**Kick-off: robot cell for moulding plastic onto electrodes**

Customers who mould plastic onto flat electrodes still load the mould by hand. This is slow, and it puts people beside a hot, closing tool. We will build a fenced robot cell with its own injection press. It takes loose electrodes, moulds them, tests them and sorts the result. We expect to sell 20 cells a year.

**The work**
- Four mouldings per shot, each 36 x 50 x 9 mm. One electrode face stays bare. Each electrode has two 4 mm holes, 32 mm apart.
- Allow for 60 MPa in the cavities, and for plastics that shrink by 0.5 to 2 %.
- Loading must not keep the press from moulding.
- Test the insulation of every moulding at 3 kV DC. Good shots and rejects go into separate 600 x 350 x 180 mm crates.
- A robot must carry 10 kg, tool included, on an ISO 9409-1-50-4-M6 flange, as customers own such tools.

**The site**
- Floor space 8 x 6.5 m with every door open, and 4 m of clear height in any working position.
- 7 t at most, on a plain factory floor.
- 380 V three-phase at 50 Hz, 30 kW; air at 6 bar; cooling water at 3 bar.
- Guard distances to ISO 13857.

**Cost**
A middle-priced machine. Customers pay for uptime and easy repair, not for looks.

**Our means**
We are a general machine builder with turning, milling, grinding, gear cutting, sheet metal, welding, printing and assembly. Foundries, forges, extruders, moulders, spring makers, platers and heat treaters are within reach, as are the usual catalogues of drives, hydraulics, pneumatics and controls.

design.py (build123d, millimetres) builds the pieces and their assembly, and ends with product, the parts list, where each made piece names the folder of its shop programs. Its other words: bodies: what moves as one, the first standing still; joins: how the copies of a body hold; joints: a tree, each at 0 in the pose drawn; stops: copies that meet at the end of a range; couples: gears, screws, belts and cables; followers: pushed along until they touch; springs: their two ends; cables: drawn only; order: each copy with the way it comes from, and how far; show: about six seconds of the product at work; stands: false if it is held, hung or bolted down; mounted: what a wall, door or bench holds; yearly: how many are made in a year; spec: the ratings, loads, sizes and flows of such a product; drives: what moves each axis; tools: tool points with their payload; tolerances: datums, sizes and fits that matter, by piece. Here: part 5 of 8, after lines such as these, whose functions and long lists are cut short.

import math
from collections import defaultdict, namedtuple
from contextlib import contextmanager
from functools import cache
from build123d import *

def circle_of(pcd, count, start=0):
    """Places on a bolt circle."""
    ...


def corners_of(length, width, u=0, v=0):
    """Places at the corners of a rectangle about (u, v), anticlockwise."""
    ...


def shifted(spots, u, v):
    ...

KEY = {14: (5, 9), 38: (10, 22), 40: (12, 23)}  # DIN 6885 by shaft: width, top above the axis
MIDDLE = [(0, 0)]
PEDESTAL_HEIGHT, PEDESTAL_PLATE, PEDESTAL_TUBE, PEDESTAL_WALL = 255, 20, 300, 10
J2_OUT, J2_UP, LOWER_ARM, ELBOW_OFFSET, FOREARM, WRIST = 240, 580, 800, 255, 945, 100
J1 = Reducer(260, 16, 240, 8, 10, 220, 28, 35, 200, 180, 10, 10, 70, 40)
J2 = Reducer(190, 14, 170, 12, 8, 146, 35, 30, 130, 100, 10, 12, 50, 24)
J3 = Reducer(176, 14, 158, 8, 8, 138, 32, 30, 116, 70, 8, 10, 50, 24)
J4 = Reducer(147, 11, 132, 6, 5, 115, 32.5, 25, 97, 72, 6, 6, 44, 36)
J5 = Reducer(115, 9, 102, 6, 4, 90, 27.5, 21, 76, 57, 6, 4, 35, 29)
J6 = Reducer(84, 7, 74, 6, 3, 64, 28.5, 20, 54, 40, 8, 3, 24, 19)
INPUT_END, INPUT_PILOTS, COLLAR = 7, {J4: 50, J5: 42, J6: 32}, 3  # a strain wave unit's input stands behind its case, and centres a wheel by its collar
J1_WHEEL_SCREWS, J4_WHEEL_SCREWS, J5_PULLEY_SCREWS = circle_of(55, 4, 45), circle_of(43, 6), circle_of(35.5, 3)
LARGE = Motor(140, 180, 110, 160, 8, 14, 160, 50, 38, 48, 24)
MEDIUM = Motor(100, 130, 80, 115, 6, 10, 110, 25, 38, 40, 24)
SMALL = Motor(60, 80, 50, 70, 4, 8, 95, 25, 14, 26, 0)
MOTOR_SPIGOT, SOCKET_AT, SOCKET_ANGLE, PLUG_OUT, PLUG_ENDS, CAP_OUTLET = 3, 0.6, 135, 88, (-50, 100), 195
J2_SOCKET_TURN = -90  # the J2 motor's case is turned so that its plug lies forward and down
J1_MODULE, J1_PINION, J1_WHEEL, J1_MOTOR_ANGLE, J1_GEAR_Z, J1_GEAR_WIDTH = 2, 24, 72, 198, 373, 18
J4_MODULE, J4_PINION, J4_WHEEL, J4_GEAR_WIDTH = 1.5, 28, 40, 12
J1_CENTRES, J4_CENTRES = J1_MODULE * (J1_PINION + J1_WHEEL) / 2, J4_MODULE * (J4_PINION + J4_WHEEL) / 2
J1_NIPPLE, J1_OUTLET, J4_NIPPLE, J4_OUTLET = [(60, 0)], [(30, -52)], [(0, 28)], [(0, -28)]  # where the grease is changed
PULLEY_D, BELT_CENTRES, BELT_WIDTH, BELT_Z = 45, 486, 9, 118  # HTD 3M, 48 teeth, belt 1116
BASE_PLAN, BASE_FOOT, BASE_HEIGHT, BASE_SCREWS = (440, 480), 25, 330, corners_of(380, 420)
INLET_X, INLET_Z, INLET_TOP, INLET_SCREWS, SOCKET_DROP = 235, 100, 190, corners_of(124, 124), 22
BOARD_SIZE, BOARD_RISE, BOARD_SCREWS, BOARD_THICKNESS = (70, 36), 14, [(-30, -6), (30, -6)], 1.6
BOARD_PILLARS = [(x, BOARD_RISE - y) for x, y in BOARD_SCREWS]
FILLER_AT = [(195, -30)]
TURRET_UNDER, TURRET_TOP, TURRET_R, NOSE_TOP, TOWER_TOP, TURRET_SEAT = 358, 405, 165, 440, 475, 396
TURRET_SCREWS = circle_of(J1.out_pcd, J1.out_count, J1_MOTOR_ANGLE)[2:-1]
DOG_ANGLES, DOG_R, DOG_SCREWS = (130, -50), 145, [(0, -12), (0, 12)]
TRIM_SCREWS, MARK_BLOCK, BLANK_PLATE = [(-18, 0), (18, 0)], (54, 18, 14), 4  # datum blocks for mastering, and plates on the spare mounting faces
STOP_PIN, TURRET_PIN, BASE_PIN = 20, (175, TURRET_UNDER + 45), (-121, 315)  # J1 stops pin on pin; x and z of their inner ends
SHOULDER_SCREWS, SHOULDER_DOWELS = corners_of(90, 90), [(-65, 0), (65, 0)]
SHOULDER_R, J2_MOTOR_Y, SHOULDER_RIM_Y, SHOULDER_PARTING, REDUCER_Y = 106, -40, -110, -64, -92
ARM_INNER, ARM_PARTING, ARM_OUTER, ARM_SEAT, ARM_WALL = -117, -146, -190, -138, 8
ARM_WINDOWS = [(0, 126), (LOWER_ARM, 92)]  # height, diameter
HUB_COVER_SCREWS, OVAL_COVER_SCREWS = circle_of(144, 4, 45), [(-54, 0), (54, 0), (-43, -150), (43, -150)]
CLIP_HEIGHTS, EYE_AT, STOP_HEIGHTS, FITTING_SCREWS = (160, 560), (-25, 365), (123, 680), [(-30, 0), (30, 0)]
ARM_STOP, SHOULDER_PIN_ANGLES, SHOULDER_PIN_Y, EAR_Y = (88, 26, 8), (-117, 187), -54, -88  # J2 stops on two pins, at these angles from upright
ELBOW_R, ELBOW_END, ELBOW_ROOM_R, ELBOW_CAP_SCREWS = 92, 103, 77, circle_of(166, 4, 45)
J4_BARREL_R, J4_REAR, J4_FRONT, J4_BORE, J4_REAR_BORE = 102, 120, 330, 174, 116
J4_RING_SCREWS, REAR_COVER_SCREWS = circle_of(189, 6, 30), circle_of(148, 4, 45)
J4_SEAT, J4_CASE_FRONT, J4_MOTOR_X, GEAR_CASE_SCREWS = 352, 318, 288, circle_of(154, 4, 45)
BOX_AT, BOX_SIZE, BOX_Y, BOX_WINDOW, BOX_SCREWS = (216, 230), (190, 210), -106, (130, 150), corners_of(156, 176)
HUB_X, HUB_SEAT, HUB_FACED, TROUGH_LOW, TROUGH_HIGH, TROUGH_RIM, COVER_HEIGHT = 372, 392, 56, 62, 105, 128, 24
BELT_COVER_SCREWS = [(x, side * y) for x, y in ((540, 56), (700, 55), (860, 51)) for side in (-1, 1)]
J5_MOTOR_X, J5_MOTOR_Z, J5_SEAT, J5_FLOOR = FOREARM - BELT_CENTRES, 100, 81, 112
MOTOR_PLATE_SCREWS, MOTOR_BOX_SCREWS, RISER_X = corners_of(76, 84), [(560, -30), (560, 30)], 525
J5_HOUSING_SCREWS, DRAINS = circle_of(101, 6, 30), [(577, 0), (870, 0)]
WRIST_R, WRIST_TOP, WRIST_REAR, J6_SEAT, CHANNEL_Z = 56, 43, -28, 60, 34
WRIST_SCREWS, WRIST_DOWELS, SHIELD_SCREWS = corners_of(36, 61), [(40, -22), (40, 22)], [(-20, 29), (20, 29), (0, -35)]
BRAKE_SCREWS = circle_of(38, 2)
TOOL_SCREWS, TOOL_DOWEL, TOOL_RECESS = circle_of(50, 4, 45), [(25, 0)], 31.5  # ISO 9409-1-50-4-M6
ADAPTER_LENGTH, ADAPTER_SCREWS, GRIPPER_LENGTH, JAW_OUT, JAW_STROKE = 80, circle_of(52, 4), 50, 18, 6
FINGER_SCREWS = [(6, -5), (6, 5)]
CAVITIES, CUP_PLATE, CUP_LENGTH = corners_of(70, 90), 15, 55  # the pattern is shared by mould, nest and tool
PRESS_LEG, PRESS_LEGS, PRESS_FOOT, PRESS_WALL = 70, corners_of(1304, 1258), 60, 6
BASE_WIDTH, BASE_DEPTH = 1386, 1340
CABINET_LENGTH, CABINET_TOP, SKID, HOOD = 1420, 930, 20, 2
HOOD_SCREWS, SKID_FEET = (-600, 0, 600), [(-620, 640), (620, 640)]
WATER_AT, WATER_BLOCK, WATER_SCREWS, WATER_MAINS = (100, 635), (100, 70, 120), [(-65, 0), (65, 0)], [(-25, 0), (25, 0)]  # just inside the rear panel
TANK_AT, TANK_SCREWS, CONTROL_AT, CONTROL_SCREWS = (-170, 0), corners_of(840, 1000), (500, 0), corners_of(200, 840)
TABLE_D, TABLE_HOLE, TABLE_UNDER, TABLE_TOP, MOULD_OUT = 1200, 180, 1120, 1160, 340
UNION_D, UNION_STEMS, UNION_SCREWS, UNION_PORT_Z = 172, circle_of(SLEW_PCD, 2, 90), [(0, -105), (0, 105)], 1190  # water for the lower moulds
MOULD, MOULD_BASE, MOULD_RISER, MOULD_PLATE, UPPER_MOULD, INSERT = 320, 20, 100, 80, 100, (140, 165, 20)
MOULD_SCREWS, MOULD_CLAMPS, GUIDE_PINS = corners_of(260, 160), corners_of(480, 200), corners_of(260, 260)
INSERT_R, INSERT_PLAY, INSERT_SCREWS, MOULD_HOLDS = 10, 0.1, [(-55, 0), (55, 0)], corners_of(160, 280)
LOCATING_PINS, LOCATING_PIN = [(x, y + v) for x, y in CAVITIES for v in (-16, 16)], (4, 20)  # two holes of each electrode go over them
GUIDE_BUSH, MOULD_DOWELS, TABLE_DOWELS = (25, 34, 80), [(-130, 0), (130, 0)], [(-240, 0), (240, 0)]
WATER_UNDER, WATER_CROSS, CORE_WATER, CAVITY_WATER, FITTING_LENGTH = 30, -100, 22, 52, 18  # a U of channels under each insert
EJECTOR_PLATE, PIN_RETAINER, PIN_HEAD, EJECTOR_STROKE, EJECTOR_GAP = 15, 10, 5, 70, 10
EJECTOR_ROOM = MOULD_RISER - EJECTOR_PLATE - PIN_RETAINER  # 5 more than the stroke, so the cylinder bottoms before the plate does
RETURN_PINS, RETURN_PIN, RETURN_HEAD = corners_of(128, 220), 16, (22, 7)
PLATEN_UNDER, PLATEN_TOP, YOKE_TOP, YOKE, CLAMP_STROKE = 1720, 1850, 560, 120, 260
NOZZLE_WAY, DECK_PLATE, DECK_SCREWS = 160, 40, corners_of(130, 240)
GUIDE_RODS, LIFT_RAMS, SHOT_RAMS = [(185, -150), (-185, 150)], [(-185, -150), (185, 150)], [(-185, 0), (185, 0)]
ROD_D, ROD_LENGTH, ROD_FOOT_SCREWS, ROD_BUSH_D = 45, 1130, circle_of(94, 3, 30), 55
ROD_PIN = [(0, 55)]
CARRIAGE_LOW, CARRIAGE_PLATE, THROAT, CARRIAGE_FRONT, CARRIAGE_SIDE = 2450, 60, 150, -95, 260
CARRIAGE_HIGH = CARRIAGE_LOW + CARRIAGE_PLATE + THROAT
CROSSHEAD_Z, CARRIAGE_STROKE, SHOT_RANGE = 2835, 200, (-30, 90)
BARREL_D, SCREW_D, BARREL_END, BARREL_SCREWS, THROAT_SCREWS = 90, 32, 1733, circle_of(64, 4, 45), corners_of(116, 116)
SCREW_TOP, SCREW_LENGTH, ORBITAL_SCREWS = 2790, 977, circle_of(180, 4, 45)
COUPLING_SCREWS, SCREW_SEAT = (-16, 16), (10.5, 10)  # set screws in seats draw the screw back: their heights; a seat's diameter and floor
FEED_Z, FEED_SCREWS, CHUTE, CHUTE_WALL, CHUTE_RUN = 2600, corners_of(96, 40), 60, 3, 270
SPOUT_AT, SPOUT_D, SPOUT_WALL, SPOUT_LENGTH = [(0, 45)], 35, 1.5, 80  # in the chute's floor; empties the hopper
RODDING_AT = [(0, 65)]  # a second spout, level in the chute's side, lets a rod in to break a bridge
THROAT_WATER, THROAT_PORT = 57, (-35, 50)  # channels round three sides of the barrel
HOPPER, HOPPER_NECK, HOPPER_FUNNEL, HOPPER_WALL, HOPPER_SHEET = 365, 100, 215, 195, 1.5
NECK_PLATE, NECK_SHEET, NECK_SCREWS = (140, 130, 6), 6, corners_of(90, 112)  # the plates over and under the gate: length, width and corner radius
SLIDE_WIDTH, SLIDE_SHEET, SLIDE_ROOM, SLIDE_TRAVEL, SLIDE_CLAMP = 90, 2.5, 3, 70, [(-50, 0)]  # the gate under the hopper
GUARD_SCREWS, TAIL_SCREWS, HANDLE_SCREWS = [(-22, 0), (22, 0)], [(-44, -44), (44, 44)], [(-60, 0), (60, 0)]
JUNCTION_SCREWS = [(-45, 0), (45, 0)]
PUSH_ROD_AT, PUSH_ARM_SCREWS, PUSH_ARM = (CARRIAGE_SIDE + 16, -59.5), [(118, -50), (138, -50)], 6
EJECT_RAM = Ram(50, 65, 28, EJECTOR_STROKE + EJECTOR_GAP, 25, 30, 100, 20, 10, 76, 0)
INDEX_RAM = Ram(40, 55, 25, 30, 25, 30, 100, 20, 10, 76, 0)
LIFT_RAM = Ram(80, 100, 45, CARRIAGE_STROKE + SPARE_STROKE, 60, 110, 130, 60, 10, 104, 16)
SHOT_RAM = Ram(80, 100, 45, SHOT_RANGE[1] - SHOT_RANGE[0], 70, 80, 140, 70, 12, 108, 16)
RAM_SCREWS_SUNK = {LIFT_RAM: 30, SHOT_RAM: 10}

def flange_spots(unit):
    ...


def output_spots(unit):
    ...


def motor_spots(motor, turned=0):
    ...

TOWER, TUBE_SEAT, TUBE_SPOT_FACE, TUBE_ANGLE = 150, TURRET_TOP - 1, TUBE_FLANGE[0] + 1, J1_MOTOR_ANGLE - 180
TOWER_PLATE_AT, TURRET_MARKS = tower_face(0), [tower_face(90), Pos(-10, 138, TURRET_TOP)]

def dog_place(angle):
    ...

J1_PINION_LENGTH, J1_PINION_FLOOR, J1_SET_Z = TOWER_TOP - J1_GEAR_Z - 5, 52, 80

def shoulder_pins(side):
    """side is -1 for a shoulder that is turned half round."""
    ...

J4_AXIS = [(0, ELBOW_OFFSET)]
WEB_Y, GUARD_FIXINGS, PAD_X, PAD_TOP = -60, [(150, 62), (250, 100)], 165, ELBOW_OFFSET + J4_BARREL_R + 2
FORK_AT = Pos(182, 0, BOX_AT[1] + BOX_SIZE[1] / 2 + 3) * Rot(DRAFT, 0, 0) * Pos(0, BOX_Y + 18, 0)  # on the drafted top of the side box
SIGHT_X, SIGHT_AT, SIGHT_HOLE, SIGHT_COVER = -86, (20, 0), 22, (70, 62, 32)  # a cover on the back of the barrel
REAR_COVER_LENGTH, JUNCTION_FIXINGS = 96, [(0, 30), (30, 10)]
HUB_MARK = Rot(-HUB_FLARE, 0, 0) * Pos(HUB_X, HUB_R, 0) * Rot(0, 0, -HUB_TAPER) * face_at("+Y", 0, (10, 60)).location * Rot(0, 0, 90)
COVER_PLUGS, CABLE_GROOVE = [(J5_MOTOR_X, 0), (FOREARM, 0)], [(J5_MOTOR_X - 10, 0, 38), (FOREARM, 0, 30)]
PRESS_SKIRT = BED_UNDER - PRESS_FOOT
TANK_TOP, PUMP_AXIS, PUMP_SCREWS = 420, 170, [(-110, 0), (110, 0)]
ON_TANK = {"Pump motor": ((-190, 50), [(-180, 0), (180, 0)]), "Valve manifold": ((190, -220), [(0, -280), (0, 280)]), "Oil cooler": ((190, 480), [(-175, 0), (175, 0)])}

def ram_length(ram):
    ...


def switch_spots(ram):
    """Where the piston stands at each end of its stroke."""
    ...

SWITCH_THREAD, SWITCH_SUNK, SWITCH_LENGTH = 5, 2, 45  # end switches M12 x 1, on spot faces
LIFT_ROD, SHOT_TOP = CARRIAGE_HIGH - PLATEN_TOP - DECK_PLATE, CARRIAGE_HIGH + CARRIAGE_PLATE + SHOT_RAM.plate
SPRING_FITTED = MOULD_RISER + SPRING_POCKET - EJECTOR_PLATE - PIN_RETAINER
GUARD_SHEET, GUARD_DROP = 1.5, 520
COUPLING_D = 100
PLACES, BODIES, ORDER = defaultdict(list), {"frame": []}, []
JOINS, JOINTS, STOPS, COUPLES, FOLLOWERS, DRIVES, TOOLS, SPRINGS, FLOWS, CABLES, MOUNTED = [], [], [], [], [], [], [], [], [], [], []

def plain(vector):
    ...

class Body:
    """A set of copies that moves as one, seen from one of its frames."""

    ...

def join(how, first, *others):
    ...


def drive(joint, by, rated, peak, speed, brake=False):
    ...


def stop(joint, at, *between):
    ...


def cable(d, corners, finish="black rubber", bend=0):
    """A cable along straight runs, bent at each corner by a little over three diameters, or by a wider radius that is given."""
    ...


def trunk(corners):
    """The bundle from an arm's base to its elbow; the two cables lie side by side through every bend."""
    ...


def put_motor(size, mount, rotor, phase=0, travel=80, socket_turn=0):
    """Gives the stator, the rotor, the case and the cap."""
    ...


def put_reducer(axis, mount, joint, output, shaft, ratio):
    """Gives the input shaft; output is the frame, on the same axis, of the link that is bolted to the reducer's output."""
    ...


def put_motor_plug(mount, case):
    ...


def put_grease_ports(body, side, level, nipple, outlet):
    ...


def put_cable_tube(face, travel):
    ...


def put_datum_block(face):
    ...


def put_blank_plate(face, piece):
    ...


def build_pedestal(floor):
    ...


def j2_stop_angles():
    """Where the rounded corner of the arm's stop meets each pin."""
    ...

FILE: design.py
def build_arm(number, place, pose):
    tag = f"arm {number} "
    turned, j2, j3, j4 = pose
    floor = Body("frame", Pos(*place))
    base = floor.at(Pos(0, 0, PEDESTAL_HEIGHT))
    turret = base.at(Location(), tag + "turret")
    shoulder = turret.at(Pos(J2_OUT, 0, J2_UP) * Rot(0, 0, turned))
    lower = shoulder.at(Rot(0, j2, 0), tag + "lower arm")
    elbow = lower.at(Pos(0, 0, LOWER_ARM) * Rot(0, j3, 0), tag + "elbow")
    fore = elbow.at(Pos(0, 0, ELBOW_OFFSET) * Rot(j4, 0, 0), tag + "forearm")
    wrist = fore.at(Pos(FOREARM, 0, 0), tag + "wrist")
    hand = wrist.on("+X", WRIST).at(Rot(0, 0, 45 * (number - 1)), tag + "hand")
    side = -1 if turned else 1
    j1_end, j2_ends = round(180 - math.degrees(math.asin(STOP_PIN / TURRET_PIN[0])), 2), [round(side * angle - j2, 2) for angle in j2_stop_angles()]
    turret.joint(tag + "J1", base, "+Z", (-j1_end, j1_end))
    lower.at(Pos(0, REDUCER_Y, 0)).joint(tag + "J2", turret, "+Y", sorted(j2_ends))
    elbow.at(Pos(0, REDUCER_Y, 0)).joint(tag + "J3", lower, "+Y", (-260 - j3, 185 - j3))  # the forearm turns over backward
    fore.at(Pos(J4_SEAT, 0, 0)).joint(tag + "J4", elbow, "+X", (-100 - j4, 280 - j4))
    wrist.at(Pos(0, 0, J5_SEAT)).joint(tag + "J5", fore, "+Z", (-135, 135))
    hand.at(Pos(0, 0, J6_SEAT - WRIST)).joint(tag + "J6", wrist, "+Z", (-360, 360))

    # base
    build_pedestal(floor)
    casting = base.put("Base")
    base.fit("Cap screw M16x40", "+Z", BASE_FOOT - 2, BASE_SCREWS)
    inlet = base.on("+X", INLET_X, (0, INLET_Z))
    with inlet.group("inlet", travel=40):
        inlet.put("Inlet plate")
        inlet.fit("Base socket", "+Z", 4, [(0, -SOCKET_DROP)])
        inlet.fit("Button screw M4x12", "+Z", 7, corners_of(38, 38, 0, -SOCKET_DROP)[::2])
        inlet.fit("Board pillar", "-Z", 0, BOARD_PILLARS)
        inlet.fit("Backup board", "-Z", -8, [(0, BOARD_RISE)])
        inlet.fit("Cap screw M3x6", "-Z", -8 - BOARD_THICKNESS, BOARD_PILLARS)
    inlet.fit("Cap screw M5x12", "+Z", 4, INLET_SCREWS)
    join("snap", casting, *base.fit("Inspection cap", "+Z", INLET_TOP - 1, FILLER_AT))
    base_pin, = base.fit("Base stop pin", "-X", BASE_PIN[0], [(0, BASE_PIN[1])])
    join("press", casting, base_pin)

    # J1
    to_motor = Rot(0, 0, J1_MOTOR_ANGLE)
    j1_seat = Pos(0, 0, BASE_HEIGHT) * to_motor
    with base.group("J1 reducer"):
        put_reducer("J1", base.at(j1_seat), tag + "J1", turret.at(j1_seat), tag + "J1 input", 36)
        join("press", f"J1 reducer case-{number}", base.put("J1 seal", Pos(0, 0, BASE_HEIGHT - J1.depth), "-Z", 20))
    base.at(j1_seat).fit("Cap screw M10x35", "+Z", J1.flange, flange_spots(J1))
    gear = turret.at(to_motor * Pos(0, 0, J1_GEAR_Z), tag + "J1 input")
    gear.at(Pos(0, 0, -20)).joint(gear.name, turret)
    wheel = gear.put("J1 wheel")
    gear.fit("Cap screw M6x20", "+Z", J1_GEAR_WIDTH - 7, J1_WHEEL_SCREWS)
    with turret.group("turret"):
        casting = turret.put("Turret")
        join("press", casting, *turret.pin_pair(NOSE_TOP, shifted(SHOULDER_DOWELS, J2_OUT, 0)))
        turret_pin, = turret.fit("Turret stop pin", "-Z", TURRET_PIN[1], [(TURRET_PIN[0], 0)])
        join("press", casting, turret_pin)
        bracket, j2_pins = shoulder.put("Shoulder"), shoulder.fit("Shoulder stop pin", "-Y", SHOULDER_PIN_Y, shoulder_pins(side))
        join("press", bracket, *j2_pins)
        turret.fit("Cap screw M12x80", "-Z", TURRET_UNDER + 20, shifted(SHOULDER_SCREWS, J2_OUT, 0))
    turret.fit("Cap screw M10x50", "+Z", TURRET_SEAT, TURRET_SCREWS)
    put_cable_tube(turret.at(Pos(0, 0, TUBE_SEAT) * Rot(0, 0, TUBE_ANGLE)), 200)
    put_grease_ports(turret, "+Z", TURRET_TOP, J1_NIPPLE, J1_OUTLET)
    for at in (-j1_end, j1_end):
        stop(tag + "J1", at, turret_pin, base_pin)
    mount, phase = turret.at(to_motor * Pos(J1_CENTRES, 0, TOWER_TOP)), 180 / J1_PINION
    with mount.group("J1 motor", travel=130):
        *by, case, _ = put_motor("Large", mount, tag + "J1 rotor", phase)
        rotor = mount.at(Pos(0, 0, J1_GEAR_Z - TOWER_TOP) * Rot(0, 0, phase), tag + "J1 rotor")
        pinion = rotor.put("J1 pinion", side="-Z")
        rotor.fit("Set screw M6x6", "+Y", LARGE.shaft / 2 + 6, [(0, J1_SET_Z)])
    mount.fit("Cap screw M8x30", "+Z", LARGE.flange, motor_spots(LARGE))
    j1_plug = put_motor_plug(mount, case)
    COUPLES.append({"follows": rotor.name, "drive": gear.name, "ratio": -J1_WHEEL / J1_PINION, "between": [pinion, wheel]})
    drive(tag + "J1", by, 620, 1800, 210, True)

    # J2
    shaft = put_reducer("J2", shoulder.on("-Y", REDUCER_Y), tag + "J2", lower.on("-Y", REDUCER_Y), tag + "J2 rotor", 140)
    shoulder.fit("Cap screw M8x30", "-Y", REDUCER_Y - J2.flange, flange_spots(J2))
    mount = shoulder.on("+Y", J2_MOTOR_Y)
    *by, case, _ = put_motor("Large", mount, tag + "J2 rotor", socket_turn=J2_SOCKET_TURN)
    join("press", by[1], shaft)  # a keyed sliding fit
    mount.fit("Cap screw M8x30", "+Z", LARGE.flange, motor_spots(LARGE))
    j2_plug = put_motor_plug(mount.at(Rot(0, 0, J2_SOCKET_TURN)), case)
    drive(tag + "J2", by, 855, 2200, 190, True)  # 7.2 N m x 140 x 0.85, 4430 rpm
    with lower.group("lower arm", "-Y", 60):
        casting = lower.put("Lower arm")
        block, _ = lower.fit("Arm stop", "+Y", ARM_INNER, [(0, z) for z in STOP_HEIGHTS])
        lower.fit("Cap screw M8x30", "+Y", ARM_INNER + 17, [(x, z) for x, _ in FITTING_SCREWS for z in STOP_HEIGHTS])
    for at, pin in zip(j2_ends, j2_pins):
        stop(tag + "J2", at, block, pin)
    lower.fit("Cap screw M12x40", "-Y", ARM_SEAT, output_spots(J2), 100)

    # J3
    with elbow.group("elbow", "+Y", 60):
        elbow.put("Elbow")
        j3_seat = elbow.on("-Y", REDUCER_Y).at(Rot(0, 0, 180))
        mount = j3_seat.on("-Z", -J3.depth)
        with j3_seat.group("J3 drive", travel=200):
            shaft = put_reducer("J3", j3_seat, tag + "J3", lower.on("-Y", REDUCER_Y, (0, LOWER_ARM)), tag + "J3 rotor", -126)
            *by, case, _ = put_motor("Medium", mount, tag + "J3 rotor")
            join("press", by[1], shaft)  # a keyed sliding fit
            mount.fit("Cap screw M6x20", "+Z", MEDIUM.flange, motor_spots(MEDIUM))
            j3_plug = mount.at(Rot(0, 0, SOCKET_ANGLE)).on("+X", MEDIUM.frame / 2, (0, SOCKET_AT * MEDIUM.length))
            join("press", case, j3_plug.put("Straight plug", travel=20))  # locked by its ring
        j3_seat.fit("Cap screw M8x30", "+Z", J3.flange, flange_spots(J3))
        elbow.fit("Elbow striker", "-Y", WEB_Y)
        elbow.fit("Sunk screw M6x30", "-Y", WEB_Y - 20, GUARD_FIXINGS)
    lower.fit("Cap screw M10x35", "-Y", ARM_SEAT, shifted(output_spots(J3), 0, LOWER_ARM), 100)
    for piece, (height, _) in zip(("J2 guide tube", "J3 guide tube"), ARM_WINDOWS):
        hub = lower.on("+Y", ARM_SEAT - 2, (0, height))
        with hub.group("guide tube", "-Z", 340):
            bush, tube = hub.put("Tube bush"), hub.put(piece)
        join("glue", bush, tube, casting)  # retaining compound; it cures with the tube's far end in the motor's cap
    drive(tag + "J3", by, 385, 1000, 210, True)  # 3.6 N m x 126 x 0.85, 4410 rpm

    # J4
    barrel = elbow.on("+X", 0, *J4_AXIS)
    with barrel.group("J4 drive", travel=200):
        barrel.put("J4 ring", Pos(0, 0, J4_FRONT))
        put_reducer("J4", barrel.on("+Z", J4_SEAT), tag + "J4", fore.on("+X", J4_SEAT), tag + "J4 input", -50)
        barrel.fit("Cap screw M5x20", "+Z", J4_SEAT + J4.flange, flange_spots(J4))
        gear_z = J4_SEAT - J4.depth - INPUT_END - J4_GEAR_WIDTH
        gear = barrel.at(Pos(0, 0, gear_z), tag + "J4 input")
        gear.at(Pos(0, 0, 40)).joint(gear.name, elbow)
        wheel = gear.put("J4 wheel", side="-Z")
        gear.fit("Cap screw M3x16", "-Z", 0, J4_WHEEL_SCREWS)
        join("press", barrel.put("J4 gear case", Pos(0, 0, J4_MOTOR_X), "-Z"), barrel.put("J4 seal", Pos(0, 0, J4_MOTOR_X), "-Z", 20))
        put_grease_ports(barrel, "-Z", J4_MOTOR_X, J4_NIPPLE, J4_OUTLET)
        barrel.fit("Cap screw M5x40", "-Z", J4_MOTOR_X, GEAR_CASE_SCREWS)
        mount, phase = barrel.on("-Z", J4_MOTOR_X, (-J4_CENTRES, 0)), 180 / J4_PINION
        with mount.group("J4 motor", travel=40):
            *by, _, cap = put_motor("Small", mount, tag + "J4 rotor", -phase)
            rotor = barrel.at(Pos(-J4_CENTRES, 0, gear_z) * Rot(0, 0, phase), tag + "J4 rotor")
            pinion = rotor.put("J4 pinion")
            rotor.fit("Set screw M4x5", "+X", KEY[SMALL.shaft][1] + 5, [(0, -4)])
            join("press", cap, *mount.fit("Straight plug", "+Z", SMALL.length + SMALL.cap))  # locked by its ring
        mount.fit("Cap screw M4x14", "+Z", SMALL.flange, motor_spots(SMALL))
    barrel.fit("Cap screw M6x25", "+Z", J4_SEAT - 8, J4_RING_SCREWS)
    COUPLES.append({"follows": rotor.name, "drive": gear.name, "ratio": J4_WHEEL / J4_PINION, "between": [pinion, wheel]})
    drive(tag + "J4", by, 60, 180, 400, True)
    fore.put("Forearm", side="+X", travel=30)
    fore.fit("Cap screw M6x25", "+X", HUB_SEAT, output_spots(J4))
    put_cable_tube(fore.on("+X", HUB_SEAT), 130)

    # J5
    tip = fore.at(Pos(FOREARM, 0, 0))
    with tip.group("J5 reducer", "-Z", 40):
        tip.put("J5 housing", Pos(0, 0, J5_SEAT))
        put_reducer("J5", tip.on("-Z", J5_SEAT), tag + "J5", wrist.on("-Z", J5_SEAT), tag + "J5 input", -50)
        tip.fit("Cap screw M4x16", "-Z", J5_SEAT - J5.flange, flange_spots(J5))
        gear = tip.at(Location(), tag + "J5 input")
        gear.on("-Z", J5_SEAT).joint(gear.name, fore)
        wheel = gear.put("Wrist pulley")
        gear.fit("Cap screw M3x16", "+Z", BELT_Z + BELT_WIDTH - 0.5, J5_PULLEY_SCREWS)
    tip.fit("Cap screw M4x16", "+Z", J5_FLOOR, J5_HOUSING_SCREWS, 40)
    plate = fore.at(Pos(J5_MOTOR_X, 0, J5_MOTOR_Z))
    with plate.group("J5 motor", travel=170):
        plate.put("Motor plate")
        mount = plate.on("-Z", 0)
        *by, _, cap = put_motor("Small", mount, tag + "J5 rotor")
        mount.fit("Cap screw M4x14", "+Z", SMALL.flange, motor_spots(SMALL))
        rotor = plate.at(Pos(0, 0, -J5_MOTOR_Z), tag + "J5 rotor")
        pulley = rotor.put("Motor pulley")
        rotor.fit("Set screw M4x5", "+X", KEY[SMALL.shaft][1] + 5, [(0, BELT_Z - 7)])
        join("press", cap, *mount.fit("Straight plug", "+Z", SMALL.length + SMALL.cap))  # locked by its ring
    plate.fit("Cap screw M5x12", "+Z", 5, MOTOR_PLATE_SCREWS, 40)
    belt = plate.copy("Wrist belt", Pos(0, 0, BELT_Z - J5_MOTOR_Z))
    ORDER.append({"put": [belt], "in_place": "threaded"})
    COUPLES.append({"follows": tag + "J5 rotor", "drive": gear.name, "between": [pulley, wheel], "belt": belt})
    drive(tag + "J5", by, 39, 98, 400, True)

    # J6
    join("glue", wrist.put("Wrist flange", Pos(0, 0, WRIST_TOP), "-Z"), wrist.put("J5 guide tube", Pos(0, 0, WRIST_TOP + 1), "-Z"))  # retaining compound
    wrist.fit("Cap screw M4x16", "-Z", WRIST_TOP + 8, output_spots(J5))
    axis, rotor = wrist.on("+X", 0), wrist.on("+X", 0).at(Location(), tag + "J6 rotor")
    rotor.joint(rotor.name, wrist)
    with wrist.group("wrist", "-Z", 90):
        housing = axis.put("Wrist body")
        stator = axis.put("J6 stator", Pos(0, 0, -6))
        with axis.group("J6 drive", travel=140):
            hollow = put_reducer("J6", axis.on("+Z", J6_SEAT), tag + "J6", hand.on("+Z", J6_SEAT - WRIST), rotor.name, -50)
            shaft = rotor.put("J6 shaft", side="-Z")
            magnets = rotor.put("J6 rotor", Pos(0, 0, -2), "-Z")
        with axis.group("end shield", "-Z", 50):
            shield = axis.put("End shield", Pos(0, 0, WRIST_REAR))
            join("glue", shield, axis.put("Cable bush", Pos(0, CHANNEL_Z, WRIST_REAR - 6), "-Z"))
            outer, inner = axis.step([body.copy("J6 bearing " + ring, Pos(0, 0, WRIST_REAR - 2)) for body, ring in ((axis, "outer"), (rotor, "inner"))])
        rear = axis.on("+Z", WRIST_REAR - 6)
        *_, hub = rear.step([rear.copy("J6 brake"), rear.copy("J6 encoder"), rear.at(Location(), rotor.name).copy("J6 brake hub")], "-Z", 40)
        rear.fit("Cap screw M3x22", "-Z", -18, BRAKE_SCREWS)
        rear.put("Wrist cap", side="-Z")
        rear.fit("Cap screw M4x20", "-Z", -7, SHIELD_SCREWS, 70)
        join("press", housing, *wrist.fit("Dowel 6x12", "+Z", WRIST_TOP - 6, WRIST_DOWELS))
    join("glue", housing, stator)
    join("glue", shaft, magnets, hollow, hub)  # retaining compound
    join("press", shaft, inner)
    join("glue", shield, outer)
    wrist.fit("Cap screw M5x80", "-Z", -28, WRIST_SCREWS, 120)
    axis.fit("Nose ring", "+Z", J6_SEAT)
    axis.fit("Cap screw M3x22", "+Z", J6_SEAT + 15, flange_spots(J6))
    drive(tag + "J6", (stator, magnets), 14, 34, 600, True)
    flange = hand.put("Tool flange", travel=30)
    hand.fit("Cap screw M3x16", "+Z", -9, output_spots(J6), 30)
    join("press", flange, *hand.fit("Dowel 6x12", "+Z", -6, TOOL_DOWEL))
    recess = hand.on("-Z", -6)
    with recess.group("guide tube", "-Z", 170):
        bush, tube = recess.put("Flange bush"), recess.put("J6 guide tube")
    join("glue", bush, tube, flange)  # retaining compound
    TOOLS.append({"on": flange, "at": plain(hand.point()), "payload_kg": 10})

    # covers and fittings
    lower.fit("Hub cover", "-Y", ARM_OUTER)
    lower.fit("Oval cover", "-Y", ARM_OUTER, [(0, LOWER_ARM)])
    lower.fit("Button screw M4x12", "-Y", ARM_OUTER - 4, HUB_COVER_SCREWS + shifted(OVAL_COVER_SCREWS, 0, LOWER_ARM))
    for piece, spot, angle in [("Hose clip", (0, z), 0) for z in CLIP_HEIGHTS] + [("Hose eye", EYE_AT, 90)]:
        fitting = lower.on("-Y", ARM_OUTER, spot).at(Rot(0, 0, angle))
        fitting.put(piece)
        fitting.washered("Cap screw M6x20", "+Z", 10, FITTING_SCREWS, 100)
    put_blank_plate(elbow.at(Pos(PAD_X, 0, PAD_TOP) * Rot(0, 0, 90)), "Pad plate")
    put_blank_plate(turret.at(TOWER_PLATE_AT), "Tower plate")
    for mark in TURRET_MARKS:
        put_datum_block(turret.at(mark))
    if number == 1:
        put_datum_block(fore.at(HUB_MARK))
    elbow.at(FORK_AT).put("Hose fork", travel=20)
    elbow.at(FORK_AT).fit("Button screw M4x12", "+Z", 4, TRIM_SCREWS)
    elbow.fit("Sight cover", "-X", SIGHT_X, [SIGHT_AT])
    elbow.fit("Cap screw M4x16", "-X", SIGHT_X - 8, shifted(TRIM_SCREWS, *SIGHT_AT), 45)
    elbow.fit("Elbow cap", "+Y", ELBOW_END)
    elbow.fit("Button screw M4x12", "+Y", ELBOW_END + 4, ELBOW_CAP_SCREWS)
    with elbow.group("side cover", "-Y", 2.5):
        join("snap", *elbow.fit("Side cover", "-Y", BOX_Y, [BOX_AT]), *elbow.fit("Service lid", "-Y", BOX_Y - 4, [BOX_AT]))
    elbow.fit("Button screw M4x12", "-Y", BOX_Y - 4, shifted(BOX_SCREWS, *BOX_AT))
    end = J4_REAR - REAR_COVER_LENGTH
    with barrel.group("rear cover", "-Z", 40):
        barrel.put("Rear cover", Pos(0, 0, J4_REAR))
        barrel.put("Harness junction", Pos(0, 0, end + 4))
        barrel.fit("Button screw M4x12", "-Z", end, JUNCTION_FIXINGS)
    barrel.fit("Button screw M4x12", "-Z", J4_REAR - 4, REAR_COVER_SCREWS)
    fore.put("Motor box", side="-Z", travel=150)
    fore.fit("Button screw M4x12", "-Z", TROUGH_LOW - 4, MOTOR_BOX_SCREWS)
    cover, = fore.fit("Belt cover", "+Z", TROUGH_RIM)
    fore.fit("Cap screw M4x16", "+Z", TROUGH_RIM + COVER_HEIGHT - 15, BELT_COVER_SCREWS, 30)
    join("snap", cover, *fore.fit("Cover plug", "+Z", TROUGH_RIM + COVER_HEIGHT, COVER_PLUGS))
    for angle in DOG_ANGLES:
        dog = turret.at(dog_place(angle))
        dog.put("Turret dog", travel=40)
        dog.fit("Cap screw M8x30", "+Z", 17, DOG_SCREWS, 45)

    # tool
    hand.put("Tool adapter", travel=20)
    hand.fit("Cap screw M6x50", "+Z", ADAPTER_LENGTH - 39, TOOL_SCREWS, 95)
    tool = hand.on("+Z", ADAPTER_LENGTH)

    # harness
    rising = lambda x, y: base.via((INLET_X - 14, y, INLET_Z - SOCKET_DROP + x), (x, y, INLET_Z - SOCKET_DROP + x))
    above = lambda plug: plug.via((0, 0, PLUG_ENDS[1] + 36), (0, 0, PLUG_ENDS[1]))
    over = SOCKET_AT * LARGE.length + PLUG_ENDS[1] + 36
    lane = side * (J2_MOTOR_Y + over)
    cable(10, rising(-6.5, -6 * side) + turret.via((-6.5, -6 * side, TOWER_TOP + over)) + above(j1_plug))
    cable(10, rising(-6.5, 6 * side) + turret.via((-6.5, 6 * side, 485), (60, lane, 438), (J2_OUT + side * PLUG_OUT * math.sqrt(0.5), lane, 438)) + above(j2_plug))
    outlet, inside, junction = J2_MOTOR_Y + CAP_OUTLET, -166, end + 28
    trunk(rising(5.5, 0) + turret.via((5.5, 0, 450), (J2_OUT, outlet * side, 450)) + shoulder.via((0, outlet, 0)) + lower.via((0, inside, 0), (0, inside, LOWER_ARM))
          + elbow.via((0, 116, 0), (65, 116, 0), (65, 25, 0), (190, 25, 110), (190, 25, ELBOW_OFFSET - 35), (junction, 25, ELBOW_OFFSET - 35)))
    cable(7, elbow.via((junction, 6, ELBOW_OFFSET - 40), (175, 6, ELBOW_OFFSET - 40), (175, 6, 175)) + j3_plug.via((0, 0, 12)))
    cable(6, barrel.via((-J4_CENTRES, 0, junction), (-J4_CENTRES, 0, J4_MOTOR_X - SMALL.length - SMALL.cap - 12)))
    twisting = lambda y, z: fore.at(Location(), elbow.name).via((junction, y, z)) + fore.via((HUB_X, y, z))
    plug = J5_MOTOR_Z - SMALL.length - SMALL.cap - 12
    cable(5, twisting(0, -5) + fore.via((412, 0, -5), (412, 0, plug - 22), (J5_MOTOR_X, 0, plug - 22), (J5_MOTOR_X, 0, plug)))
    for d, y, finish, last in ((5, 2.8, "black rubber", wrist.via((-56, 2.8, CHANNEL_Z), (-56, 2.8, 15.3))),
                               (4, -2.8, "blue plastic", wrist.via((-75, -2.8, CHANNEL_Z), (-75, 0, 0)) + hand.via((0, 0, -20)) + tool.via((0, 0, 3 if number == 1 else 0)))):
        cable(d, twisting(2.5 * y, 0) + fore.via((412, 2.5 * y, 0), (412, 2.5 * y, -62), (RISER_X, y, -62), (RISER_X, y, 141), (FOREARM, y, 141))
              + wrist.via((0, y, CHANNEL_Z)) + last, finish)
    cable(2.5, wrist.via((-56, 2.8, 15.3), (-56, -2, 19), (-56, 0, CHANNEL_Z - 4), (-10, 0, CHANNEL_Z - 1), (-10, 0, 22), (-6, 0, 19)))
    cable(3, inlet.via((18, BOARD_RISE + 6, -8 - BOARD_THICKNESS), (18, BOARD_RISE + 6, -36), (12, -SOCKET_DROP + 6, -36), (12, -SOCKET_DROP + 6, -14)))
    return tool


def build_cup_tool(tool):
    with tool.group("cup tool"):
        tool.put("Cup plate")
        tool.fit("Vacuum cup", "+Z", CUP_PLATE, CAVITIES)
        tool.fit("Vacuum distributor", "+Z", CUP_PLATE)
    way_out = [[0, 400, 0], [250, 0, 0], [0, 0, 800]]  # round the wrist, under the top rail
    ORDER[-1] = {"put": ORDER[-1]["put"], "path": [[-20, 0, 0], *way_out]}
    screws = tool.fit("Cap screw M5x20", "+Z", CUP_PLATE - 5, ADAPTER_SCREWS[1::2])
    ORDER[-1] = {"put": screws, "path": [[-40, 0, 0], *way_out]}
    for x, y in CAVITIES:
        cable(4, tool.via((0.21 * x, 0.21 * y, 20), (0.9 * x, 0.9 * y, 20)), "blue plastic")


def build_gripper(tool):
    face = tool.at(Pos(0, 0, GRIPPER_LENGTH) * Rot(0, 0, -45))
    jaws = [face.at(Rot(0, 0, 180 * k) * Pos(JAW_OUT, 0, 0), f"jaw {k + 1}") for k in range(2)]
    case, *slides = face.step([face.copy("Gripper"), *(jaw.copy("Gripper jaw") for jaw in jaws)])
    face.fit("Cap screw M5x20", "+Z", -40, circle_of(52, 4, 45), 70)
    for jaw, slide in zip(jaws, slides):
        jaw.fit("Finger", "+Z", 4)
        jaw.fit("Cap screw M4x16", "+Z", 12, FINGER_SCREWS)
        jaw.joint(jaw.name, tool, "-X", (0, JAW_STROKE), "slide")
        stop(jaw.name, 0, slide, case)
        stop(jaw.name, JAW_STROKE, slide, case)
        drive(jaw.name, (case, slide), 140, 160, 100)


# ---------------------------------------------------------------- press
def put_ram(name, ram, mount, moving, side, travel):
    """Gives the barrel, the piston and, on the injection unit, the flange."""
    parts = [mount.copy(name + " cylinder"), mount.at(Location(), moving).copy(name + " piston")]
    parts += [mount.copy(name + " flange")] if ram in RAM_SCREWS_SUNK else []
    parts += [mount.copy("Lift gland", Pos(0, 0, ram_length(ram)))] if ram is LIFT_RAM else []
    mount.step(parts, side, travel)
    join("weld", parts[0], *parts[2:])  # one cylinder as it is sold
    if ram in (EJECT_RAM, INDEX_RAM):
        mount.fit("End switch", "+X", ram.od / 2 - SWITCH_SUNK, switch_spots(ram), 20)
    return parts


def build_press_base(base):
    middle, top = [(0, PRESS_FOOT + PRESS_SKIRT / 2)], PRESS_FOOT + SKID
    legs = base.fit("Press leg", "+Z", PRESS_FOOT, PRESS_LEGS)
    for k, (wall, side, level) in enumerate((("front", "-Y", -BASE_DEPTH), ("side", "+X", BASE_WIDTH), ("rear", "+Y", BASE_DEPTH), ("side", "-X", -BASE_WIDTH))):
        join("weld", *base.fit(f"Press {wall} wall", side, level / 2 - math.copysign(PRESS_WALL, level), middle), legs[k], legs[(k + 1) % 4])  # MAG fillets
    skid = base.at(Pos(0, (BASE_DEPTH + CABINET_LENGTH) / 2, 0))
    join("weld", "Press rear wall-1", skid.put("Skid", Pos(0, 0, PRESS_FOOT), "+Y"))
    MOUNTED.extend(base.step([base.copy("Press foot", Pos(*spot, PRESS_FOOT)) for spot in PRESS_LEGS] + [skid.copy("Press foot", Pos(*spot, PRESS_FOOT)) for spot in SKID_FEET], "-Z", 30))
    tank = skid.at(Pos(*TANK_AT, top))
    tank.put("Oil tank")
    tank.fit("Cap screw M10x25", "+Z", 8, TANK_SCREWS)
    for piece, (place, screws) in ON_TANK.items():
        tank.fit(piece, "+Z", TANK_TOP, [place])
        tank.fit("Cap screw M10x25", "+Z", TANK_TOP + 8, shifted(screws, *place))
    pump = tank.on("+Z", TANK_TOP, ON_TANK["Pump motor"][0]).on("-Y", -200, (0, PUMP_AXIS))
    pump.put("Pump")
    pump.fit("Cap screw M10x25", "+Z", 8, PUMP_SCREWS)
    skid.fit("Press controller", "+Z", top, [CONTROL_AT])
    skid.fit("Cap screw M10x25", "+Z", top + 8, shifted(CONTROL_SCREWS, *CONTROL_AT))
    skid.fit("Water block", "+Z", top, [WATER_AT])
    skid.fit("Cap screw M10x25", "+Z", top + 8, shifted(WATER_SCREWS, *WATER_AT))
    return skid, tank


def water_circuit(inlet, outlet):
    FLOWS.append({"of": "water", "bar": 3, "in": plain(inlet), "out": plain(outlet), "bore": 5})


def put_water_ports(plate, top, half):
    plate.fit("Water fitting", "+X", MOULD / 2, [(y, top - WATER_UNDER) for y in (-half, half)], 20)
    plate.fit("Water plug", "-X", -MOULD / 2, [(y, top - WATER_UNDER) for y in (-half, half)], 20)
    for side, level in (("+Y", MOULD / 2), ("-Y", -MOULD / 2)):
        plate.fit("Water plug", side, level, [(WATER_CROSS, top - WATER_UNDER)], 20)
    water_circuit(*(plate.point(MOULD / 2 + FITTING_LENGTH - 2, y, top - WATER_UNDER) for y in (-half, half)))


def build_mould(table, number):
    mould = table.at(Rot(0, 0, 180 * (number - 1)) * Pos(0, -MOULD_OUT, TABLE_TOP + MOULD_BASE))
    ejector, top = mould.at(Location(), f"ejector plate {number}"), MOULD_RISER + MOULD_PLATE
    join("press", "Table-1", *mould.pin_pair(-MOULD_BASE, TABLE_DOWELS))
    with mould.group("lower mould"):
        base = mould.put("Mould base", Pos(0, 0, -MOULD_BASE))
        with ejector.group("ejector set"):
            plate, stud = ejector.put("Ejector plate"), ejector.put("Knockout stud", side="-Z")
            join("press", plate, stud)
            ejector.fit("Ejector pin", "+Z", 0, CAVITIES + MIDDLE)
            ejector.fit("Return pin", "+Z", 0, RETURN_PINS)
            retainer, = ejector.fit("Pin retainer", "+Z", EJECTOR_PLATE, travel=200)
            ejector.fit("Sunk screw M8x20", "+Z", EJECTOR_PLATE + PIN_RETAINER, MOULD_HOLDS)
        low = EJECTOR_PLATE + PIN_RETAINER
        for spring, spot in zip(mould.fit("Return spring", "+Z", low, RETURN_PINS, 200), RETURN_PINS):
            SPRINGS.append({"copy": spring, "from": [ejector.name, plain(mould.point(*spot, low))], "to": [mould.name, plain(mould.point(*spot, low + SPRING_FITTED))]})
        for spot in MOULD_DOWELS:
            join("press", *mould.fit("Mould riser", "+Z", 0, [spot]), *mould.fit("Dowel 16x140", "+Z", -MOULD_BASE, [spot]))
        core, = mould.fit("Core plate", "+Z", MOULD_RISER, travel=120)
        mould.fit("Cap screw M12x180", "+Z", top - 18, MOULD_SCREWS, 210)
        join("press", core, *mould.fit("Guide bush", "+Z", MOULD_RISER, GUIDE_PINS, 90))
        put_water_ports(mould, top, CORE_WATER)
        join("press", *mould.fit("Core insert", "+Z", top + 5 - INSERT[2]), *mould.fit("Locating pin", "+Z", top + 5 - INSERT[2], LOCATING_PINS, 30))
        mould.fit("Cap screw M8x30", "+Z", top - 4, INSERT_SCREWS, 50)
    mould.fit("Cap screw M12x40", "+Z", 0, MOULD_CLAMPS)
    level = UNION_PORT_Z - TABLE_TOP - MOULD_BASE
    for y, x, port in ((CORE_WATER, 212, 40), (-CORE_WATER, 224, 20)):
        cable(10, mould.via((MOULD / 2 + FITTING_LENGTH, y, top - WATER_UNDER), (x, y, top - WATER_UNDER), (x, y, level), (x, MOULD_OUT - port, level),
                            (math.sqrt((UNION_D / 2) ** 2 - port ** 2), MOULD_OUT - port, level)))
    ejector.joint(ejector.name, table, "+Z", (0, EJECTOR_ROOM), "slide")
    stop(ejector.name, 0, plate, base)
    stop(ejector.name, EJECTOR_ROOM, retainer, core)
    return stud


def build_hopper(carriage):
    mouth = carriage.at(Pos(0, -THROAT / 2 - 6, FEED_Z))
    slope, gate = mouth.at(Rot(45, 0, 0) * Rot(0, 0, -90)), mouth.at(Pos(0, -CHUTE_RUN, CHUTE_RUN))
    neck, slide = gate.at(Pos(0, 0, NECK_SHEET + SLIDE_ROOM)), gate.at(Pos(0, 0, NECK_SHEET + SLIDE_ROOM - SLIDE_SHEET), "hopper gate")
    top = NECK_SHEET + HOPPER_FUNNEL + HOPPER_WALL + 0.5
    with carriage.group("chute", "-Y"):
        flange, = carriage.fit("Chute flange", "-Y", -THROAT / 2, [(0, FEED_Z)])
        chute = mouth.step([slope.copy("Chute")], "-Y")[0]
        for side, spots in (("+X", SPOUT_AT), ("+Y", RODDING_AT)):
            stub, = slope.fit("Drain spout", side, CHUTE / 2, spots)
            join("weld", chute, stub)
            join("press", stub, *slope.fit("Spout cap", side, CHUTE / 2 + SPOUT_LENGTH, spots, 20))
        join("weld", chute, flange, gate.put("Gate plate"))  # TIG
    carriage.fit("Button screw M8x20", "-Y", -THROAT / 2 - 6, shifted(FEED_SCREWS, 0, FEED_Z), CHUTE_RUN)
    blade = slide.put("Gate slide")
    guides = gate.step([gate.copy("Gate guide", Rot(0, 0, a) * Pos(0, 0, NECK_SHEET)) for a in (0, 180)])
    with neck.group("hopper"):
        collar = neck.put("Hopper collar")
        walls = [neck.at(Rot(0, 0, a)).on("+Y", -HOPPER / 2, (0, top - HOPPER_WALL / 2)).put("Hopper side", side="-Z") for a in range(0, 360, 90)]
    for k, wall in enumerate(walls):
        join("weld", wall, collar, walls[k - 1])
    gate.fit("Button screw M6x16", "-Z", 0, NECK_SCREWS)
    clamp, = gate.fit("Thumb screw", "-Z", NECK_SHEET + SLIDE_ROOM - SLIDE_SHEET, SLIDE_CLAMP, 20)
    slide.joint(slide.name, carriage, "+X", (0, SLIDE_TRAVEL), "slide", holds_by=[clamp, blade])
    for at in (0, SLIDE_TRAVEL):
        stop(slide.name, at, blade, guides[0])
    lid = neck.at(Pos(0, 0, top + HOPPER_SHEET))
    with lid.group("lid"):
        sheet, = lid.fit("Hopper lid", "-Z", 0)
        lid.put("Lid handle")
        lid.fit("Button screw M6x12", "-Z", -HOPPER_SHEET, HANDLE_SCREWS)
    JOINS.extend([sheet, wall, "rests"] for wall in walls)

def build_injection_unit(platen):
    unit = platen.at(Pos(0, MOULD_OUT, 0))
    carriage, head, screw = (unit.at(Location(), name) for name in ("carriage", "crosshead", "screw"))
    deck, upper = PLATEN_TOP + DECK_PLATE, CARRIAGE_HIGH + CARRIAGE_PLATE
    unit.fit("Injection deck", "+Z", PLATEN_TOP)
    unit.fit("Cap screw M16x70", "+Z", deck, DECK_SCREWS)
    for rod, ram in zip(GUIDE_RODS, LIFT_RAMS):
        with unit.group("guide rod"):
            foot, = unit.fit("Rod foot", "+Z", deck, [rod])
            join("press", foot, *unit.fit("Guide rod", "+Z", deck, [rod], 100), *unit.on("+Z", deck, rod).fit("Dowel 8x70", "+X", -35, ROD_PIN))
        unit.fit("Cap screw M10x35", "+Z", deck + 20, shifted(ROD_FOOT_SCREWS, *rod))
        lift = put_ram("Lift", LIFT_RAM, unit.on("+Z", deck, ram), carriage.name, "+Z", 50)
        unit.fit("Cap screw M10x50", "+Z", deck + LIFT_RAM.plate - RAM_SCREWS_SUNK[LIFT_RAM], corners_of(LIFT_RAM.pitch, LIFT_RAM.pitch, *ram))
    with carriage.group("carriage", travel=1400):
        carriage.fit("Feed throat", "+Z", CARRIAGE_HIGH - THROAT)
        throat = carriage.at(Pos(0, 0, CARRIAGE_HIGH - THROAT))
        throat.fit("Water plug", "+Y", THROAT / 2, [(x, THROAT_PORT[1]) for x in (-THROAT_WATER, THROAT_WATER)], 20)
        throat.fit("Water plug", "+X", THROAT / 2, [(THROAT_WATER, THROAT_PORT[1])], 20)
        for side, level in (("-X", -THROAT / 2), ("+X", THROAT / 2)):
            throat.fit("Water fitting", side, level, [THROAT_PORT], 20)
        water_circuit(*(throat.point(way * (THROAT / 2 + FITTING_LENGTH - 2), *THROAT_PORT) for way in (-1, 1)))
        for piece, level, side, face in (("Lower carriage", CARRIAGE_LOW, "-Z", CARRIAGE_LOW), ("Upper carriage", CARRIAGE_HIGH, "+Z", upper)):
            plate = carriage.put(piece, Pos(0, 0, level), side)
            carriage.fit("Sunk screw M12x80", side, face, THROAT_SCREWS)
            join("press", plate, *carriage.fit("Rod bush", "+Z", level + CARRIAGE_PLATE, GUIDE_RODS, 70))
        barrel = carriage.put("Barrel", Pos(0, 0, BARREL_END), "-Z", 250)
        carriage.fit("Sunk screw M12x80", "+Z", upper, BARREL_SCREWS)
        heaters = [CARRIAGE_LOW - 135 * k for k in range(1, 6)]
        for z in heaters:
            join("clamp", barrel, carriage.put("Band heater", Pos(0, 0, z), "-Z", 760))
        nozzle = carriage.put("Nozzle", Pos(0, 0, BARREL_END), "-Z")
        join("clamp", nozzle, carriage.put("Nozzle heater", Pos(0, 0, BARREL_END - 48), "-Z"))
        carriage.on("+Y", CARRIAGE_FRONT - GUARD_SHEET, (0, CARRIAGE_LOW)).put("Barrel guard", Rot(0, 0, -90), "+Y", 800)
        carriage.fit("Button screw M6x12", "-Y", CARRIAGE_FRONT - GUARD_SHEET, shifted(GUARD_SCREWS, 0, CARRIAGE_LOW + 30))
        for ram in SHOT_RAMS:
            shot = put_ram("Shot", SHOT_RAM, carriage.on("-Z", SHOT_TOP, ram), head.name, "-Z", 600)
            carriage.fit("Cap screw M12x80", "+Z", SHOT_TOP - RAM_SCREWS_SUNK[SHOT_RAM], corners_of(SHOT_RAM.pitch, SHOT_RAM.pitch, *ram))
            carriage.fit("Tail guide", "-Z", CARRIAGE_LOW, [ram], 250)
            carriage.fit("Sunk screw M8x120", "-Z", CARRIAGE_LOW - 100, shifted(TAIL_SCREWS, *ram))
    unit.fit("Rod washer", "+Z", deck + ROD_LENGTH, GUIDE_RODS)
    unit.fit("Sunk screw M10x30", "+Z", deck + ROD_LENGTH + 10, GUIDE_RODS)
    with head.group("crosshead", travel=1000):
        head.fit("Crosshead", "+Z", CROSSHEAD_Z)
        motor = head.step([body.copy(piece, Pos(0, 0, CROSSHEAD_Z + CARRIAGE_PLATE)) for body, piece in ((head, "Screw motor"), (screw, "Screw motor shaft"))], travel=120)
        head.fit("Cap screw M12x40", "+Z", CROSSHEAD_Z + CARRIAGE_PLATE + 16, ORBITAL_SCREWS, 200)
        screw.put("Screw coupling", Pos(0, 0, SCREW_TOP), "-Z")
        screw.put("Feed screw", Pos(0, 0, SCREW_TOP), "-Z")
        for side, level in (("+X", COUPLING_D / 2), ("-X", -COUPLING_D / 2)):
            screw.fit("Set screw M10x40", side, level, [(0, SCREW_TOP + z) for z in COUPLING_SCREWS])
    for body, level, spots in ((carriage, upper, LIFT_RAMS), (head, CROSSHEAD_Z + CARRIAGE_PLATE, SHOT_RAMS)):
        body.fit("Rod cap", "+Z", level, spots)
        body.fit("Cap screw M16x120", "+Z", level + 30, spots, 140)
    carriage.on("-X", -CARRIAGE_SIDE, (0, CARRIAGE_LOW + 30)).put("Heater box", Rot(0, 0, 180))
    carriage.fit("Cap screw M6x20", "-X", -CARRIAGE_SIDE - 10, shifted(JUNCTION_SCREWS, 0, CARRIAGE_LOW + 30), 100)
    top = head.on("+Z", CROSSHEAD_Z + CARRIAGE_PLATE)
    carriage.step([carriage.on("+X", CARRIAGE_SIDE, (-50, CARRIAGE_LOW + 30)).copy("Stroke transducer"), top.copy("Transducer rod", Pos(*PUSH_ROD_AT))], "+X")
    top.put("Transducer arm", travel=220)
    top.fit("Cap screw M5x12", "+Z", PUSH_ARM, PUSH_ARM_SCREWS + [PUSH_ROD_AT], 220)
    carriage.fit("Cap screw M6x20", "+X", CARRIAGE_SIDE + 10, [(-50, z + 30) for z in (CARRIAGE_LOW, CARRIAGE_HIGH)], 50)
    build_hopper(carriage)
    carriage.on("+Z", CARRIAGE_HIGH).joint("carriage", platen, "+Z", (0, CARRIAGE_STROKE), "slide")
    head.on("+Z", CROSSHEAD_Z).joint("injection", carriage, "+Z", SHOT_RANGE, "slide")
    screw.on("+Z", CROSSHEAD_Z + CARRIAGE_PLATE).joint("screw", head)
    stop("carriage", 0, nozzle, "Sprue bush-1")
    stop("carriage", CARRIAGE_STROKE, lift[1], lift[0])
    stop("injection", SHOT_RANGE[0], shot[1], shot[0])
    stop("injection", SHOT_RANGE[1], shot[1], shot[2])
    drive("carriage", lift[:2], 25000, 30000, 70)  # both cylinders together; one is named
    drive("injection", shot[:2], 95000, 110000, 100)  # both cylinders together; one is named
    drive("screw", motor, 400, 500, 1300)
    return unit, carriage, head, heaters
